**Hand-over after visit: short rail kit for rack consoles**

The customer sells 1U keyboard-and-screen consoles for server rooms. His buyers have shallow four-post cabinets that ordinary rails don't fit. He wants a short, depth-adjustable rack mount rail kit, left and right, that one person can fit with a screwdriver. We expect 2,000 kits a year.

**Cabinet**
- EIA-310, 19 inch: hole lines 465.1 mm apart, 450 mm between posts, 44.45 mm per unit. M6 screws, 31.75 mm apart.
- 470 to 700 mm over the outer faces of the front and rear posts.
- Square or tapped holes. Post sheet up to 3 mm. Cage nuts are 13 mm wide and reach 10 mm in from the mounting face.
- Screw heads are 12 mm across and, with washers, up to 6 mm high.

**Console**
- Body 440 mm wide and 42 mm high, with a flat floor.
- One M4 screw through each ear, on the rack's hole line. Two M4 screws in the back, 428 mm apart. All sit 20 mm above the floor.
- From the ears' rear face to the back: 548 mm for every cabinet, and 650 mm for cabinets of 600 mm and deeper.
- Up to 18 kg with cables, roughly central.
- It has its own drawer. A stuck drawer is pulled with 200 N. Fully out, it lifts the console's back with up to 50 N.

**Targets**
- The loaded console stays within its own unit at every depth, as the neighbouring units may be full.
- At most 1.2 kg a pair, as it ships in the console's carton.
- At most 15 euros a pair to make.
- Black, for dry indoor use. Exposed metal needs an earth path to the rack.

**Maker**
A contract sheet-metal shop. It can't close a hem flat, and there is money for small forming tools but not for long progressive dies.

## Design

**What the cabinet and console leave us**

The console and cables weigh 18 kg, or 177 N. I size for 200 N, 100 N a rail. With the long console almost all of this falls on the rear of its support. In a 700 mm cabinet that is near mid-span, the worst case.

Height is the tightest limit: 44.45 mm less a 42 mm console leaves 2.45 mm for support, sag and clearance. Sideways, the 440 mm body and the 450 mm opening leave 5 mm a side.

**Decisions**

1. **Two telescoping rails.**
   - A shelf under the console weighs 440 x 548 x 1.2 mm x 7.85 g/cm³ = 2.3 kg, against 1.2 kg allowed.
   - Fixed rails need a pair for each cabinet depth.
   - Overlapping angles clamped through slots need about 230 mm of slot, and clamp screws that the fitter must reach between the posts.
   - Ball-bearing slides cost more, and their easy running is wasted once the posts hold the depth.
   - So a front rail slides on a plain sheet bar, and the rack screws fix the length. This serves the 15 euro aim.

2. **Lengths from the shallowest cabinet.** The kit closes to 465 mm. The front rail is 399 mm long behind its flange, and the other 66 mm holds the rear neck and a sliding bracket. The bar is 410 mm long. At 700 mm, 94 mm of its turned-up edges remain inside the rail.

3. **A plain ledge, with room to sag.**
   - The front rail is 1.2 mm sheet with an inward ledge 15 mm wide, of which 9.8 mm lies under the console.
   - Its underside is 1 mm above the unit's floor, so the stack is 1 + 1.2 + 42 = 44.2 mm.
   - A hem would stiffen the edge, but the shop can only make an open one. That adds 2.4 mm, and 42 + 1.2 + 2.4 = 45.6 mm no longer fits.
   - Rails of 2 mm sheet add about 62 x 390 x 0.8 mm x 7.85 g/cm³ = 0.15 kg each. The pair would reach about 1.26 kg, and the ledge would lose 0.8 mm of sag room.

4. **Necks through the post opening.** Both necks pass 1 mm inside the posts, which leaves room for the flange's bend and the coat. The front neck's weakest section is 21.5 x 1.2 mm. As a beam clamped at both ends, the rail sees 100 N x 700 mm / 8 = 8,750 N·mm, and 8,750 / (1.2 x 21.5² / 6) = 95 MPa. DC01 typically yields at about 220 MPa, but only 140 MPa can be counted on. The ledge's load sits inboard and also twists the necks, which this sum leaves out.

5. **Grooves for the bar.**
   - The bar is a 1.5 mm channel, 35.3 mm high and 4.5 mm deep, in a groove 36 mm high. Play is 0.7 mm bare, and 0.46 mm with 60 micrometres of powder on all four faces.
   - The top fold runs nearly the rail's full length. The lower lip is only 70 mm long, because ahead of it the web's lower edge turns inward as the ledge.
   - There, metal from two windows is curled outward into 30 mm shelves that carry the bar's lower corner. The bar's edges toe in by 2 mm at the front, to climb onto them.

6. **A stop that costs one screw.** An M3 x 3 screw in the bar's nose meets the front end of the lower lip at 732 mm. The nose steps out 3 mm. Without the step, the screw's tip would run into the web and its head would miss the lip.

7. **A bracket that follows the console's back.**
   - Two console lengths and a 230 mm range of cabinets rule out a fixed tab. A short clip slides on the bare part of the bar, and its tongue ends in a tab for the console's rear screw.
   - At any cabinet depth it suits consoles from 546 mm long up to the depth plus 81 mm. That is 551 mm at 470, and 681 mm at 600.
   - The tongue shares the narrow gap beside the post with the bar's neck, so it runs through a slot there.

8. **Standoffs on a doubled flange.**
   - The ears must clear 6 mm screw heads, so they sit on standoffs 8 mm high.
   - A standoff flared straight into the 1.2 mm flange would leave its rim proud against a post with tapped holes. A 2 mm ear plate in front takes it, and the rim sits inside a hole in the flange.
   - Half of the 200 N pull, between rack screws 31.75 mm apart, gives 100 x 31.75 / 4 = 794 N·mm. Over 7.2 mm of plate beside the seat that is 165 MPa. A 1.2 mm plate would see about 460 MPa.

9. **Only the front rails are handed.** Bar, bracket, ear plate and standoff are symmetric top to bottom. That makes 4,000 a year of each, and lets one small forming die pay for the bar.

**How each piece is made**

All sheet is electro-galvanised DC01, so bare pads and running faces don't rust.

- **Front rails, 2,000 of each hand:** laser cut, nine press-brake bends, shelves curled in a small tool. The web's step slopes at 13 degrees so that the die clears it. A short top lip and a bevelled lower groove let the punch in.
- **Slide bar:** laser blank, one stroke of a forming die, then pierced and tapped. Reliefs separate the turned-up edges from neck and nose.
- **Sliding bracket:** laser cut, tumbled and folded with the rail's tools, the tongue's step first.
- **Ear plate:** laser cut with all its holes, tumbled.
- **Standoff:** turned from S235 bar in one set-up.
- **Bought:** M3 x 3 cheese head screw, ISO 7048, with locking patch; M6 toothed washers.
- **Finish:** black powder, masked round the rack holes and the tab's hole, and in the threads.

**Putting a pair together**

1. Spot weld an ear plate to each front flange, on a jig with pins through the rack holes.
2. Press in the standoff and flare it through the flange's hole.
3. Powder coat.
4. Slip the bracket over the bar's front end, tongue first, back to the neck.
5. Push the bar into the rail from the rear.
6. Drive the stop screw into the nose's lower hole, from the outer side.
7. Run the slide through its travel and pack the pair, with eight M6 toothed washers for the rack screws.

**Check against the brief**

The model below is still without the changes called for from here on. Those to the necks, to the ear plate's steel and to the play hold up its release.

| Target | Verdict |
|---|---|
| Cabinets 470 to 700 mm | Met: 465 to 732 mm |
| EIA-310 holes and opening | Met: 31.75 mm pitch, 448 mm over the necks, 43 mm high |
| Post sheet and cage nuts | Met: the lower web stops 4.5 mm behind the front post's face and passes 0.8 mm beside the nuts; the bar's neck stays straight for 11 mm |
| Screw heads up to 6 mm | Met: 8 mm standoffs |
| Console 440 mm wide | 445 mm at the narrowest, less the doubling of the necks; to be checked once its thickness is set |
| Both console lengths | Met for 650 mm; 548 mm to be checked with the front necks doubled |
| 18 kg | Missed in the deepest cabinets, though sized for 20 kg; the rest to be tested. At 700 mm I expect the necks' corners to yield slightly and leave about 0.2 mm of set. Both necks must be doubled round their bends into the flanges; the thickness has to be worked out with the twist counted, for 200 N with margin below yield, and comes off the 2.5 mm a side beside the console and, at the ear plate, off the 548 - 546 = 2 mm that the short console has to spare |
| Stays within its own unit | Missed in deep cabinets. Estimates, still to be tested: within the unit up to about 560 mm, and 0.6 to 0.9 mm into the one below at 700 mm. With the drawer out, the bracket's play can let the back rise 1 mm or more, into the unit above. Thin plastic pads must take up the play in the rail's and the bracket's grooves, as the rail's alone, over its 70 mm lower groove, can add up to 0.46 / 70 x 700 / 4 = 1.15 mm of sag; what sag and rise remain has to be worked out again |
| 200 N pull, 50 N lift | Not shown: the ear plate's 165 MPa is above the 140 MPa that DC01 is sure to bear, so the plate must be made of a steel with a higher guaranteed yield; then both loads are to be tested |
| 1.2 kg a pair | Met: 0.96 kg |
| 15 euros | Not costed; pieces, coating, assembly and the share of the tools have to be priced at 2,000 pairs a year before release |
| Black, for dry indoor use | Black powder on all but the masked spots and the stop screw, which is zinc-plated and must be bought in black |
| One-person fitting | Not shown: a sideways push could slip the console off a ledge, as worked out below; to be tested once the necks are doubled |
| Earth path | To be tested; the toothed washers packed with the pair are for painted posts |

**Trade-offs, and what they leave open**

- Thin necks and a short overlap leave an empty rail soft sideways: about 3 mm under 10 N at 700 mm, by estimate. It won't bear a person's push: at that rate some (9.8 - 2.8) / 3 x 10 = 23 N sideways could slip a console off the far ledge as it goes in. This stays open, and the necks' doubling must be sized for it too.
- The bare tongue bends at about 220 x (13 x 1.2² / 6) / 83 = 8 N sideways. The carton needs an insert that shields it, still to be designed.
- Nothing brakes the bar, so a loose rail must be carried level or by both ends. A running bar can pinch a hand, so the pads must also drag enough to hold it with the rail on end; to be tested.
- Extra groove play adds directly to sag, so the shop gauges the grooves on the first and last pieces of each batch.
- The rack screws' play can add about 0.25 mm of drop. The fitter holds the flanges up as he tightens them.

design.py (build123d, millimetres) builds the pieces and their assembly, and ends with product, the parts list, where each made piece names the folder of its shop programs. Its other words: bodies: what moves as one, the first standing still; joins: how the copies of a body hold; joints: a tree, each at 0 in the pose drawn; stops: copies that meet at the end of a range; order: each copy with the way it comes from, and how far; show: about six seconds of the product at work; stands: false if it is held, hung or bolted down; mounted: what a wall, door or bench holds; set: formed after fitting; part_of: the larger machine; carries: the load of its use; yearly: how many are made in a year; spec: the ratings, loads, sizes and flows of such a product.

FILE: design.py
"""Short 1U rack rail kit: a right and a left telescoping rail for a 19 inch console."""
from math import cos, radians, sin, tan

from build123d import *

# In the long pieces x runs to the rack's front, y outward from the rail's inner face, z up from the middle of the U.

# Sheet; bends have an inside radius of half the thickness, unless they name another
T, BAR_T, PLATE_T = 1.2, 1.5, 2
CORNER = 1                          # radius on cut corners
STEP_ANGLE = 13                     # steps of one thickness slope gently, so that the brake's die clears them

# Rack face: EIA-310, 19 inch, 1U; holes 465.1 apart, posts 450 apart
UNIT, FLANGE_H, FLANGE_W = 44.4, 43, 15.5
HOLE_PITCH, HOLE_D = 31.75, 6.5
POST_GAP = 1                        # between neck and post: room for the flange's bend and the coat
HOLE_Y = T + POST_GAP + (465.1 - 450) / 2
DEPTH, MAX_DEPTH = 465, 700         # between the flanges: closed, and in the deepest rack

# Flat-floored grooves that guide the bar
GROOVE_H = 36
PLAY, SIDE_PLAY = 0.35, 0.35        # over and under the bar, and on each side of it, before coating
LIP_Z, CLIP_LIP_Z = 13.4, 15.1      # where the rail's lower lip and the bracket's lips end
TOP_LIP_Z = 14.4                    # the top lip is as long as lets the punch into its groove
BEVEL = 1.6                         # the lower groove's root is two bends of 45 degrees, for the same punch

# Slide bar
BAR_L, BAR_H = 410, GROOVE_H - 2 * PLAY
BAR_D = 4.5                         # over its edges
BAR_Y = 2 * T + SIDE_PLAY
REAR_CHEEK, NECK_H, NECK_X, JOGGLE = 5.5, 34, 13.7, 60
EDGE_FROM, EDGE_TO = 20, 395        # the turned-up edges
TIP_R = T / 2                       # coined on their tips, to suit the grooves' corners
RAMP_L, RAMP = 10, 2                # their front ends toe in, and ride up onto the shelves
NOTCH_W, NOTCH_Z = 2.5, 14.6        # reliefs at their ends
SLOT_H, SLOT_END, SLOT_Y = 15.5, 15, BAR_Y + BAR_T
NOSE_X, NOSE_STEP = 399.5, BAR_D - BAR_T
NOSE_L = 7.5                        # the nose is full height only past its step, outside the shelves
SCREW_X, SCREW_Z = 406, 13.5
SCREW_D, SCREW_L, PITCH, HEAD_D, HEAD_H = 3, 3, 0.5, 5.5, 2     # ISO 7048 M3 x 3: its straight head meets the lip squarely

# Sliding bracket
CLIP_X, CLIP_L = 14, 52
TONGUE_L, TONGUE_H, TONGUE_X = 85, 13, -1.5
TAB_W, TAB_HOLE_D = 13.3, 5.5
TAB_HOLE_Y = -9                     # for an M4 screw into the console's back; level with the standoff in both hands

# Front rail
RAIL_X = CLIP_X + CLIP_L
RAIL_L = DEPTH - RAIL_X
FOLD_L, CREST_Z = RAIL_L - 14.5, 18.5
RELIEF_Z = GROOVE_H / 2 - T         # a round-ended relief at the top fold's end
WEB_L, STEP_Z = RAIL_L - 4.5, -1.2
FRONT_CHEEK, EAR_Y = 9.5, 2.8
PLATE_Y = 1.5 * T                   # the ear plate backs the flange right from its bend
LIP_L, RELIEF = 70, 3

# Its ledge takes a console 42 high, whose screws lie 20 over its floor
LEDGE_RISE = 1                                  # over the floor of the U: room to sag
LEDGE_X, LEDGE_W = LIP_L + RELIEF, 15           # a hem can't be closed flat, so the ledge is plain and wider
LEDGE_INSET, INSET_Y = 4, -7                    # its inner corner is cut back at the front
WINDOW_XS, WINDOW_L, WINDOW_Y = (103, 221), 36, -1.5
SHELF_L, SHELF_R = WINDOW_L - 2 * RELIEF, 2.5   # the windows' metal cradles the bar's lower corner
SHELF_ANGLE = radians(72)                       # in the blank they end short of the ledge's bend
ROOT_Z = GROOVE_H / 2 - SHELF_R                 # where the shelves leave the web

# Standoff: M4 for the console's ear
STANDOFF_D, STANDOFF_H, STANDOFF_EDGE, THREAD_D = 11, 8, 0.5, 4
SEAT_D, SPIGOT_D, SPIGOT_BORE = 6.5, 6.55, 5    # knurled into the ear plate
RIM_D, RIM_H, RIM_HOLE_D = 8, 0.6, 8.5          # flared behind the plate, within a hole of the flange

LEFT_X, LEFT_Y, LEFT_TURN = -38, 217, 1.2
TRAVEL = SCREW_X - HEAD_D / 2 - RAIL_X - LIP_L          # until the stop screw meets the lower lip, past the deepest rack

# Middle lines of the sheet: (y, z) across the rail, (x, y) along it; a third number is an inside radius
WEB, BAR, NECK = 1.5 * T, BAR_Y + BAR_T / 2, T - BAR_T / 2
FOLD, LIP, FLOOR = (GROOVE_H + T) / 2, BAR_Y + BAR_D + SIDE_PLAY + T / 2, (T - UNIT) / 2 + LEDGE_RISE
STEP_L, SHELF_LEG = T / tan(radians(STEP_ANGLE)), (SHELF_R + T / 2) * tan(SHELF_ANGLE / 2)
TOP_FOLD = [(T / 2, 0), (T / 2, FOLD), (LIP, FOLD), (LIP, TOP_LIP_Z)]
LOWER_WEB = [(T / 2, 0), (T / 2, STEP_Z), (WEB, STEP_Z - STEP_L), (WEB, -ROOT_Z)]
LOWER_LIP = [(WEB, -ROOT_Z), (WEB, BEVEL - FOLD), (WEB + BEVEL, -FOLD), (LIP, -FOLD), (LIP, -LIP_Z)]
SHELF = [(WEB, -LIP_Z), (WEB, -ROOT_Z - SHELF_LEG, SHELF_R),
         (WEB + SHELF_LEG * sin(SHELF_ANGLE), -ROOT_Z - SHELF_LEG * (1 + cos(SHELF_ANGLE)))]
LEDGE = [(WEB, -ROOT_Z), (WEB, FLOOR), (2 * T - LEDGE_W, FLOOR)]
CLIP = [(WEB, 0), (WEB, FOLD), (LIP, FOLD), (LIP, CLIP_LIP_Z)]
BAR_EDGE = [(BAR, SLOT_H / 2), (BAR, (BAR_H - BAR_T) / 2), (BAR_Y + BAR_D, (BAR_H - BAR_T) / 2)]
FRONT_EAR = [(RAIL_L - FRONT_CHEEK, T / 2), (RAIL_L + T / 2, T / 2), (RAIL_L + T / 2, FLANGE_W)]
REAR_EAR = [(REAR_CHEEK, NECK), (-BAR_T / 2, NECK), (-BAR_T / 2, FLANGE_W)]
BAR_LINE = [(BAR_L, BAR + NOSE_STEP), (NOSE_X + NOSE_STEP / tan(radians(JOGGLE)), BAR + NOSE_STEP), (NOSE_X, BAR),
            (NECK_X, BAR), (NECK_X - (BAR - NECK) / tan(radians(JOGGLE)), NECK), *REAR_EAR[1:]]
TONGUE = [(0, WEB), (TONGUE_X, WEB), (TONGUE_X - STEP_L, T / 2), (T / 2 - TONGUE_L, T / 2), (T / 2 - TONGUE_L, -TAB_W)]

RACK_HOLES = [(HOLE_Y, -HOLE_PITCH / 2), (HOLE_Y, HOLE_PITCH / 2)]
ON_FACE = (Align.CENTER, Align.CENTER, Align.MIN)
LOW = (Align.MIN, Align.MIN, Align.MIN)
SPAN = (Align.MIN, Align.MIN, Align.CENTER)


def inside_radius(corner, thickness=T):
    return corner[2] if len(corner) > 2 else thickness / 2


def bent(middle_line, thickness=T):
    """Section of a sheet along its middle line, with a bend at each corner."""
    radii = [inside_radius(corner, thickness) + thickness / 2 for corner in middle_line[1:-1]]
    with BuildSketch() as section:
        with BuildLine():
            FilletPolyline(*[corner[:2] for corner in middle_line], radius=radii)
        trace(line_width=thickness)
    return section.sketch


def edges_at(part, *points):
    """The edges whose middles lie at the points."""
    return [min(part.edges(), key=lambda edge: (edge.center() - Vector(point)).length) for point in points]


def make_right_front_rail():
    with BuildPart() as rail:
        # stepped web with top fold, lower lip and ledge
        for line, start, end in ((TOP_FOLD, 0, FOLD_L), (LOWER_WEB, 0, WEB_L), (LOWER_LIP, 0, LIP_L), (LEDGE, LEDGE_X, WEB_L)):
            with BuildSketch(Plane.YZ.offset(start)):
                add(bent(line))
            extrude(amount=end - start)
        with Locations((WEB_L - LEDGE_INSET, INSET_Y - LEDGE_W, FLOOR)):
            Box(LEDGE_INSET, LEDGE_W, T, align=SPAN, mode=Mode.SUBTRACT)
        # windows, and the shelves between their reliefs
        with Locations(*[(x, WINDOW_Y, -UNIT / 2) for x in WINDOW_XS]):
            Box(WINDOW_L, BAR_Y - WINDOW_Y, UNIT / 2 - ROOT_Z, align=LOW, mode=Mode.SUBTRACT)
        with BuildSketch(*[Plane.YZ.offset(x + RELIEF) for x in WINDOW_XS]):
            add(bent(SHELF))
        extrude(amount=SHELF_L)
        with BuildSketch(Plane.XZ):
            with Locations(*[(x, T / 2 - ROOT_Z) for x in (LIP_L, *WINDOW_XS, *(x + RELIEF + SHELF_L for x in WINDOW_XS))]):
                RectangleRounded(RELIEF, RELIEF, T / 2, align=(Align.MIN, Align.MAX))
        extrude(amount=-2 * T, mode=Mode.SUBTRACT)
        # neck and front flange
        with BuildSketch(Plane.XZ):
            with Locations((FOLD_L, 0)):
                Rectangle(RAIL_L - FRONT_CHEEK - FOLD_L, CREST_Z, align=Align.MIN)
            with Locations((FOLD_L + T / 2, RELIEF_Z + RELIEF)):
                SlotOverall(2 * RELIEF, T, rotation=90, mode=Mode.SUBTRACT)
        extrude(amount=-T)
        with BuildSketch():
            add(bent(FRONT_EAR))
        extrude(amount=FLANGE_H / 2)
        with Locations((RAIL_L, EAR_Y, 0)):
            Box(T, FLANGE_W - EAR_Y, FLANGE_H, align=SPAN)
        with BuildSketch(Plane.YZ.offset(RAIL_L)):
            with Locations(*RACK_HOLES):
                Circle(HOLE_D / 2)
            with Locations((HOLE_Y, 0)):
                Circle(RIM_HOLE_D / 2)
        extrude(amount=T, mode=Mode.SUBTRACT)
        # corners of lips, ledge, neck and flange
        top, face, tip = FLANGE_H / 2, RAIL_L + T / 2, 2 * T - LEDGE_W
        fillet(edges_at(rail, (0, LIP, TOP_LIP_Z), (FOLD_L, LIP, TOP_LIP_Z), (0, LIP, -LIP_Z), (LIP_L, LIP, -LIP_Z),
                        (LEDGE_X, tip, FLOOR), (WEB_L - LEDGE_INSET, tip, FLOOR), (WEB_L, INSET_Y, FLOOR),
                        (WEB_L, T / 2, 0), (RAIL_L - FRONT_CHEEK, T / 2, top),
                        (face, EAR_Y, 0), (face, EAR_Y, -top), (face, FLANGE_W, -top), (face, FLANGE_W, top)), CORNER)
    return rail.part


def make_left_front_rail():
    return mirror(make_right_front_rail(), Plane.XZ)


def bar_edge():
    """Section of the bar's upper edge."""
    with BuildSketch() as edge:
        add(bent(BAR_EDGE, BAR_T))
        fillet(edge.vertices().group_by(Axis.X)[-1].sort_by(Axis.Y)[-1], TIP_R)
    return edge.sketch


def along_edges(section, past=0):
    """A section that runs along both edges of the bar, toes in at the front, and may go past their ends."""
    with BuildPart() as run:
        for way in (Vector(EDGE_FROM + RAMP_L - EDGE_TO, 0, 0), Vector(RAMP_L, 0, -RAMP)):
            with BuildSketch(Plane.YZ.offset(EDGE_TO - RAMP_L)):
                add(section)
            extrude(amount=way.length + past, dir=way)
        mirror(about=Plane.XY)
    return run.part


def make_slide_bar():
    with BuildPart() as bar:
        # strip with a stepped nose, a stepped neck and the rear flange
        with BuildSketch():
            add(bent(BAR_LINE, BAR_T))
        extrude(amount=NECK_H / 2, both=True)
        fillet(bar.edges().filter_by(Axis.Y).group_by(Axis.X)[-1], 2 * CORNER)
        with BuildSketch():
            add(bent(REAR_EAR, BAR_T))
        extrude(amount=FLANGE_H / 2, both=True)
        for rim in (bar.edges().group_by(Axis.Z)[0], bar.edges().group_by(Axis.Z)[-1]):
            fillet([rim.sort_by(Axis.X)[-1], rim.sort_by(Axis.Y)[-1]], CORNER)
        # turned-up edges between reliefs
        with BuildSketch(Plane.XZ):
            with Locations((EDGE_FROM - NOTCH_W, NOTCH_Z)):
                RectangleRounded(BAR_L - NOSE_L - EDGE_FROM + NOTCH_W, BAR_D, TIP_R, align=Align.MIN)
            with Locations((EDGE_TO - RAMP_L, NOTCH_Z - RAMP)):
                RectangleRounded(RAMP_L + NOTCH_W, BAR_D, TIP_R, align=Align.MIN)
            mirror(about=Plane.XZ)
        extrude(amount=-HOLE_Y, mode=Mode.SUBTRACT)
        add(along_edges(bar_edge()))
        # slot for the bracket's tongue, through neck and flange
        with BuildSketch():
            Polygon((-BAR_T, -T), (SLOT_END, -T), (SLOT_END, HOLE_Y), (REAR_CHEEK, HOLE_Y),
                    (REAR_CHEEK, SLOT_Y), (-BAR_T, SLOT_Y), align=None)
        extrude(amount=SLOT_H / 2, both=True, mode=Mode.SUBTRACT)
        with BuildSketch(Plane.YZ):
            with Locations(*RACK_HOLES):
                Circle(HOLE_D / 2)
        extrude(amount=-BAR_T, mode=Mode.SUBTRACT)
        # tapped for the stop screw; the upper hole serves the other hand
        with Locations(Plane.XZ.offset(-BAR_Y)), Locations((SCREW_X, SCREW_Z), (SCREW_X, -SCREW_Z)):
            Hole(SCREW_D / 2)
    return bar.part


def make_sliding_bracket():
    with BuildPart() as bracket:
        # clip round the bar
        with BuildSketch(Plane.YZ):
            add(bent(CLIP))
            mirror(about=Plane.XZ)
        extrude(amount=CLIP_L)
        fillet(edges_at(bracket, *[(x, LIP, z) for x in (0, CLIP_L) for z in (-CLIP_LIP_Z, CLIP_LIP_Z)]), CORNER)
        # stepped tongue and its tab
        with BuildSketch():
            add(bent(TONGUE))
        extrude(amount=TONGUE_H / 2, both=True)
        fillet(bracket.edges().filter_by(Axis.X).group_by(Axis.Y)[0], CORNER)
        with BuildSketch(Plane.YZ.offset(-TONGUE_L)):
            with Locations((TAB_HOLE_Y, 0)):
                Circle(TAB_HOLE_D / 2)
        extrude(amount=T, mode=Mode.SUBTRACT)
    return bracket.part


def make_ear_plate():
    """Doubles the front flange. It lies flat, with the standoff's seat at the origin and x outward."""
    with BuildPart() as plate:
        with BuildSketch():
            with Locations((PLATE_Y - HOLE_Y, 0)):
                RectangleRounded(FLANGE_W - PLATE_Y, FLANGE_H, CORNER, align=(Align.MIN, Align.CENTER))
            with GridLocations(0, HOLE_PITCH, 1, 2):
                Circle(HOLE_D / 2, mode=Mode.SUBTRACT)
            Circle(SEAT_D / 2, mode=Mode.SUBTRACT)
        extrude(amount=PLATE_T)
    return plate.part


def make_standoff(spigot_l=PLATE_T + RIM_H, flared=True):
    """Its shoulder is at z = 0; the hollow spigot below is flared behind the ear plate."""
    with BuildPart() as standoff:
        with BuildSketch(Plane.XZ):
            with Locations((THREAD_D / 2, 0)):
                Rectangle((STANDOFF_D - THREAD_D) / 2, STANDOFF_H, align=Align.MIN)
            with Locations((SPIGOT_BORE / 2, -spigot_l)):
                Rectangle((SPIGOT_D - SPIGOT_BORE) / 2, spigot_l, align=Align.MIN)
                if flared:
                    Rectangle((RIM_D - SPIGOT_BORE) / 2, RIM_H, align=Align.MIN)
        revolve(axis=Axis.Z)
        chamfer(standoff.edges().group_by(Axis.Z)[-1].sort_by(SortBy.RADIUS)[-1], STANDOFF_EDGE)
    return standoff.part


def make_stop_screw():
    with BuildPart() as screw:
        Cylinder(HEAD_D / 2, HEAD_H, align=ON_FACE)
        fillet(screw.edges().sort_by(Axis.Z)[-1], HEAD_H / 4)
        Cylinder(SCREW_D / 2, SCREW_L, align=(Align.CENTER, Align.CENTER, Align.MAX))
        with BuildSketch(Plane.XY.offset(HEAD_H)):      # cross recess
            Rectangle(SCREW_D, SCREW_D / 4)
            Rectangle(SCREW_D / 4, SCREW_D)
        extrude(amount=-HEAD_H / 2, mode=Mode.SUBTRACT)
    return screw.part


right, left = Pos(0, 0, FLANGE_H / 2), Pos(LEFT_X, LEFT_Y, FLANGE_H / 2) * Rot(0, 0, LEFT_TURN)

if __name__ == "__main__":
    bar, bracket, plate = make_slide_bar(), make_sliding_bracket(), make_ear_plate()
    standoff, screw = make_standoff(), make_stop_screw()
    turned = left * Rot(180, 0, 0)      # all but the front rails serve both hands
    on_flange = Location(Plane.YZ.offset(DEPTH + T)) * Pos(HOLE_Y, 0, 0)
    on_nose = Pos(SCREW_X, BAR_Y + BAR_D, 0) * Rot(-90, 0, 0)
    assembly = Compound(children=[
        right * Pos(RAIL_X, 0, 0) * make_right_front_rail(),  # Right front rail-1
        left * Pos(RAIL_X, 0, 0) * make_left_front_rail(),  # Left front rail-1
        right * on_flange * plate,  # Ear plate-1
        turned * on_flange * plate,  # Ear plate-2
        right * on_flange * Pos(0, 0, PLATE_T) * standoff,  # Standoff-1
        turned * on_flange * Pos(0, 0, PLATE_T) * standoff,  # Standoff-2
        right * bar,  # Slide bar-1
        turned * bar,  # Slide bar-2
        right * Pos(CLIP_X, 0, 0) * bracket,  # Sliding bracket-1
        turned * Pos(CLIP_X, 0, 0) * bracket,  # Sliding bracket-2
        Pos(0, 0, -SCREW_Z) * right * on_nose * screw,  # Stop screw-1
        Pos(0, 0, -SCREW_Z) * turned * on_nose * screw,  # Stop screw-2
    ])

# Each rail: the bar slides in the front rail, and the bracket on the bar once that is drawn out
bodies, joins, joints, stops, order = {"frame": ["Right front rail-1", "Left front rail-1"]}, [], [], [], []
for n, side, place, hand in ((1, "right", right, 1), (2, "left", left, -1)):
    RAIL = f"{side.title()} front rail-1"
    SLIDE, BRACKET, SCREW, PLATE, STANDOFF = (
        f"{name}-{n}" for name in ("Slide bar", "Sliding bracket", "Stop screw", "Ear plate", "Standoff"))
    frame = Plane(place)
    front, rear, outward = list(frame.x_dir), list(-frame.x_dir), list(frame.y_dir * hand)
    at = list(frame.from_local_coords((RAIL_X, hand * BAR, 0)))
    bodies |= {f"{side} bar": [SLIDE, SCREW], f"{side} bracket": [BRACKET]}
    joins += [[PLATE, RAIL, "weld"],            # two spot welds between the holes, with the jig's pins through the rack holes
              [STANDOFF, PLATE, "stake"]]       # pressed in on its knurl, then flared
    # In service the rack's screws hold the depth, and the console's screw holds the reach; those screws and the toothed washers are left out
    joints += [{"name": f"{side} depth", "type": "slide", "on": "frame", "moves": f"{side} bar", "at": at,
                "axis": rear, "range": [0, TRAVEL]},
               {"name": f"{side} reach", "type": "slide", "on": f"{side} bar", "moves": f"{side} bracket", "at": at,
                "axis": front, "range": [0, TRAVEL], "after": {f"{side} depth": TRAVEL}}]
    stops += [{"joint": f"{side} depth", "at": 0, "between": [BRACKET, RAIL]},
              {"joint": f"{side} depth", "at": TRAVEL, "between": [SCREW, RAIL]},
              {"joint": f"{side} reach", "at": 0, "between": [BRACKET, SLIDE]},
              {"joint": f"{side} reach", "at": TRAVEL, "between": [BRACKET, RAIL]}]
    # The rail is welded, riveted and coated before the slide goes in
    order += [{"group": f"{side} slide", "steps": [{"put": [SLIDE]}, {"put": [BRACKET], "from": front, "travel": 500}]},
              {"put": [RAIL], "from": [0, 0, 1], "travel": 50},
              {"put": [PLATE], "from": front, "travel": 20},
              {"put": [STANDOFF], "from": front, "travel": 10},
              {"put": [f"@{side} slide"], "from": rear, "travel": 360},
              {"put": [SCREW], "from": outward, "travel": 10}]

# Earth bond: the coat is masked off 10 mm round each rack hole on both faces, round the tab's hole and in the threads
BLACK = "#1c1c1c paint"             # powder coat
SHEET = {"material": "steel DC01", "finish": BLACK}     # electro-galvanised DC01+ZE, so bare pads and running faces don't rust
product = {
    "name": "Short 1U rack rail kit",
    "yearly": 2000,
    "pieces": {
        "Right front rail": {"folder": "right_front_rail", **SHEET},
        "Left front rail": {"folder": "left_front_rail", **SHEET},
        "Slide bar": {"folder": "slide_bar", **SHEET},
        "Sliding bracket": {"folder": "sliding_bracket", **SHEET},
        "Ear plate": {"folder": "ear_plate", **SHEET},
        "Standoff": {"folder": "standoff", "material": "mild steel S235", "finish": BLACK, "set": True},
        "Stop screw": {"bought": f"cheese head screw ISO 7048 M{SCREW_D} x {SCREW_L}, cross recess, with locking patch",
                       "material": "steel", "finish": "zinc steel",
                       "threads": [{"male": True, "d": SCREW_D, "pitch": PITCH, "from": [0, 0, 0], "to": [0, 0, -SCREW_L]}]},
    },
    "bodies": bodies, "joins": joins, "joints": joints, "stops": stops, "order": order,
    "show": [{"move": {"right depth": MAX_DEPTH - DEPTH, "left depth": MAX_DEPTH - DEPTH}, "seconds": 2},
             {"move": {"right reach": 200, "left reach": 200}, "seconds": 1.5},
             {"move": {"right reach": 0, "left reach": 0}, "seconds": 1},
             {"move": {"right depth": 0, "left depth": 0}, "seconds": 1.5}],
    "carries": [{"on": ["Right front rail-1", "Left front rail-1"], "newtons": 200}],
    "stands": False,
    "mounted": ["Right front rail-1", "Left front rail-1", "Slide bar-1", "Slide bar-2"],       # on the four posts, once the depth is set
    "part_of": "19 inch rack",
    "spec": {"mates": [["Right front rail-1", "rack 19 rail"], ["Slide bar-1", "rack 19 rail"], ["Standoff-1", "M4"],
                       ["Left front rail-1", "rack 19 rail"], ["Slide bar-2", "rack 19 rail"], ["Standoff-2", "M4"]],
             "rated_kg": 20, "grams": 960},
}
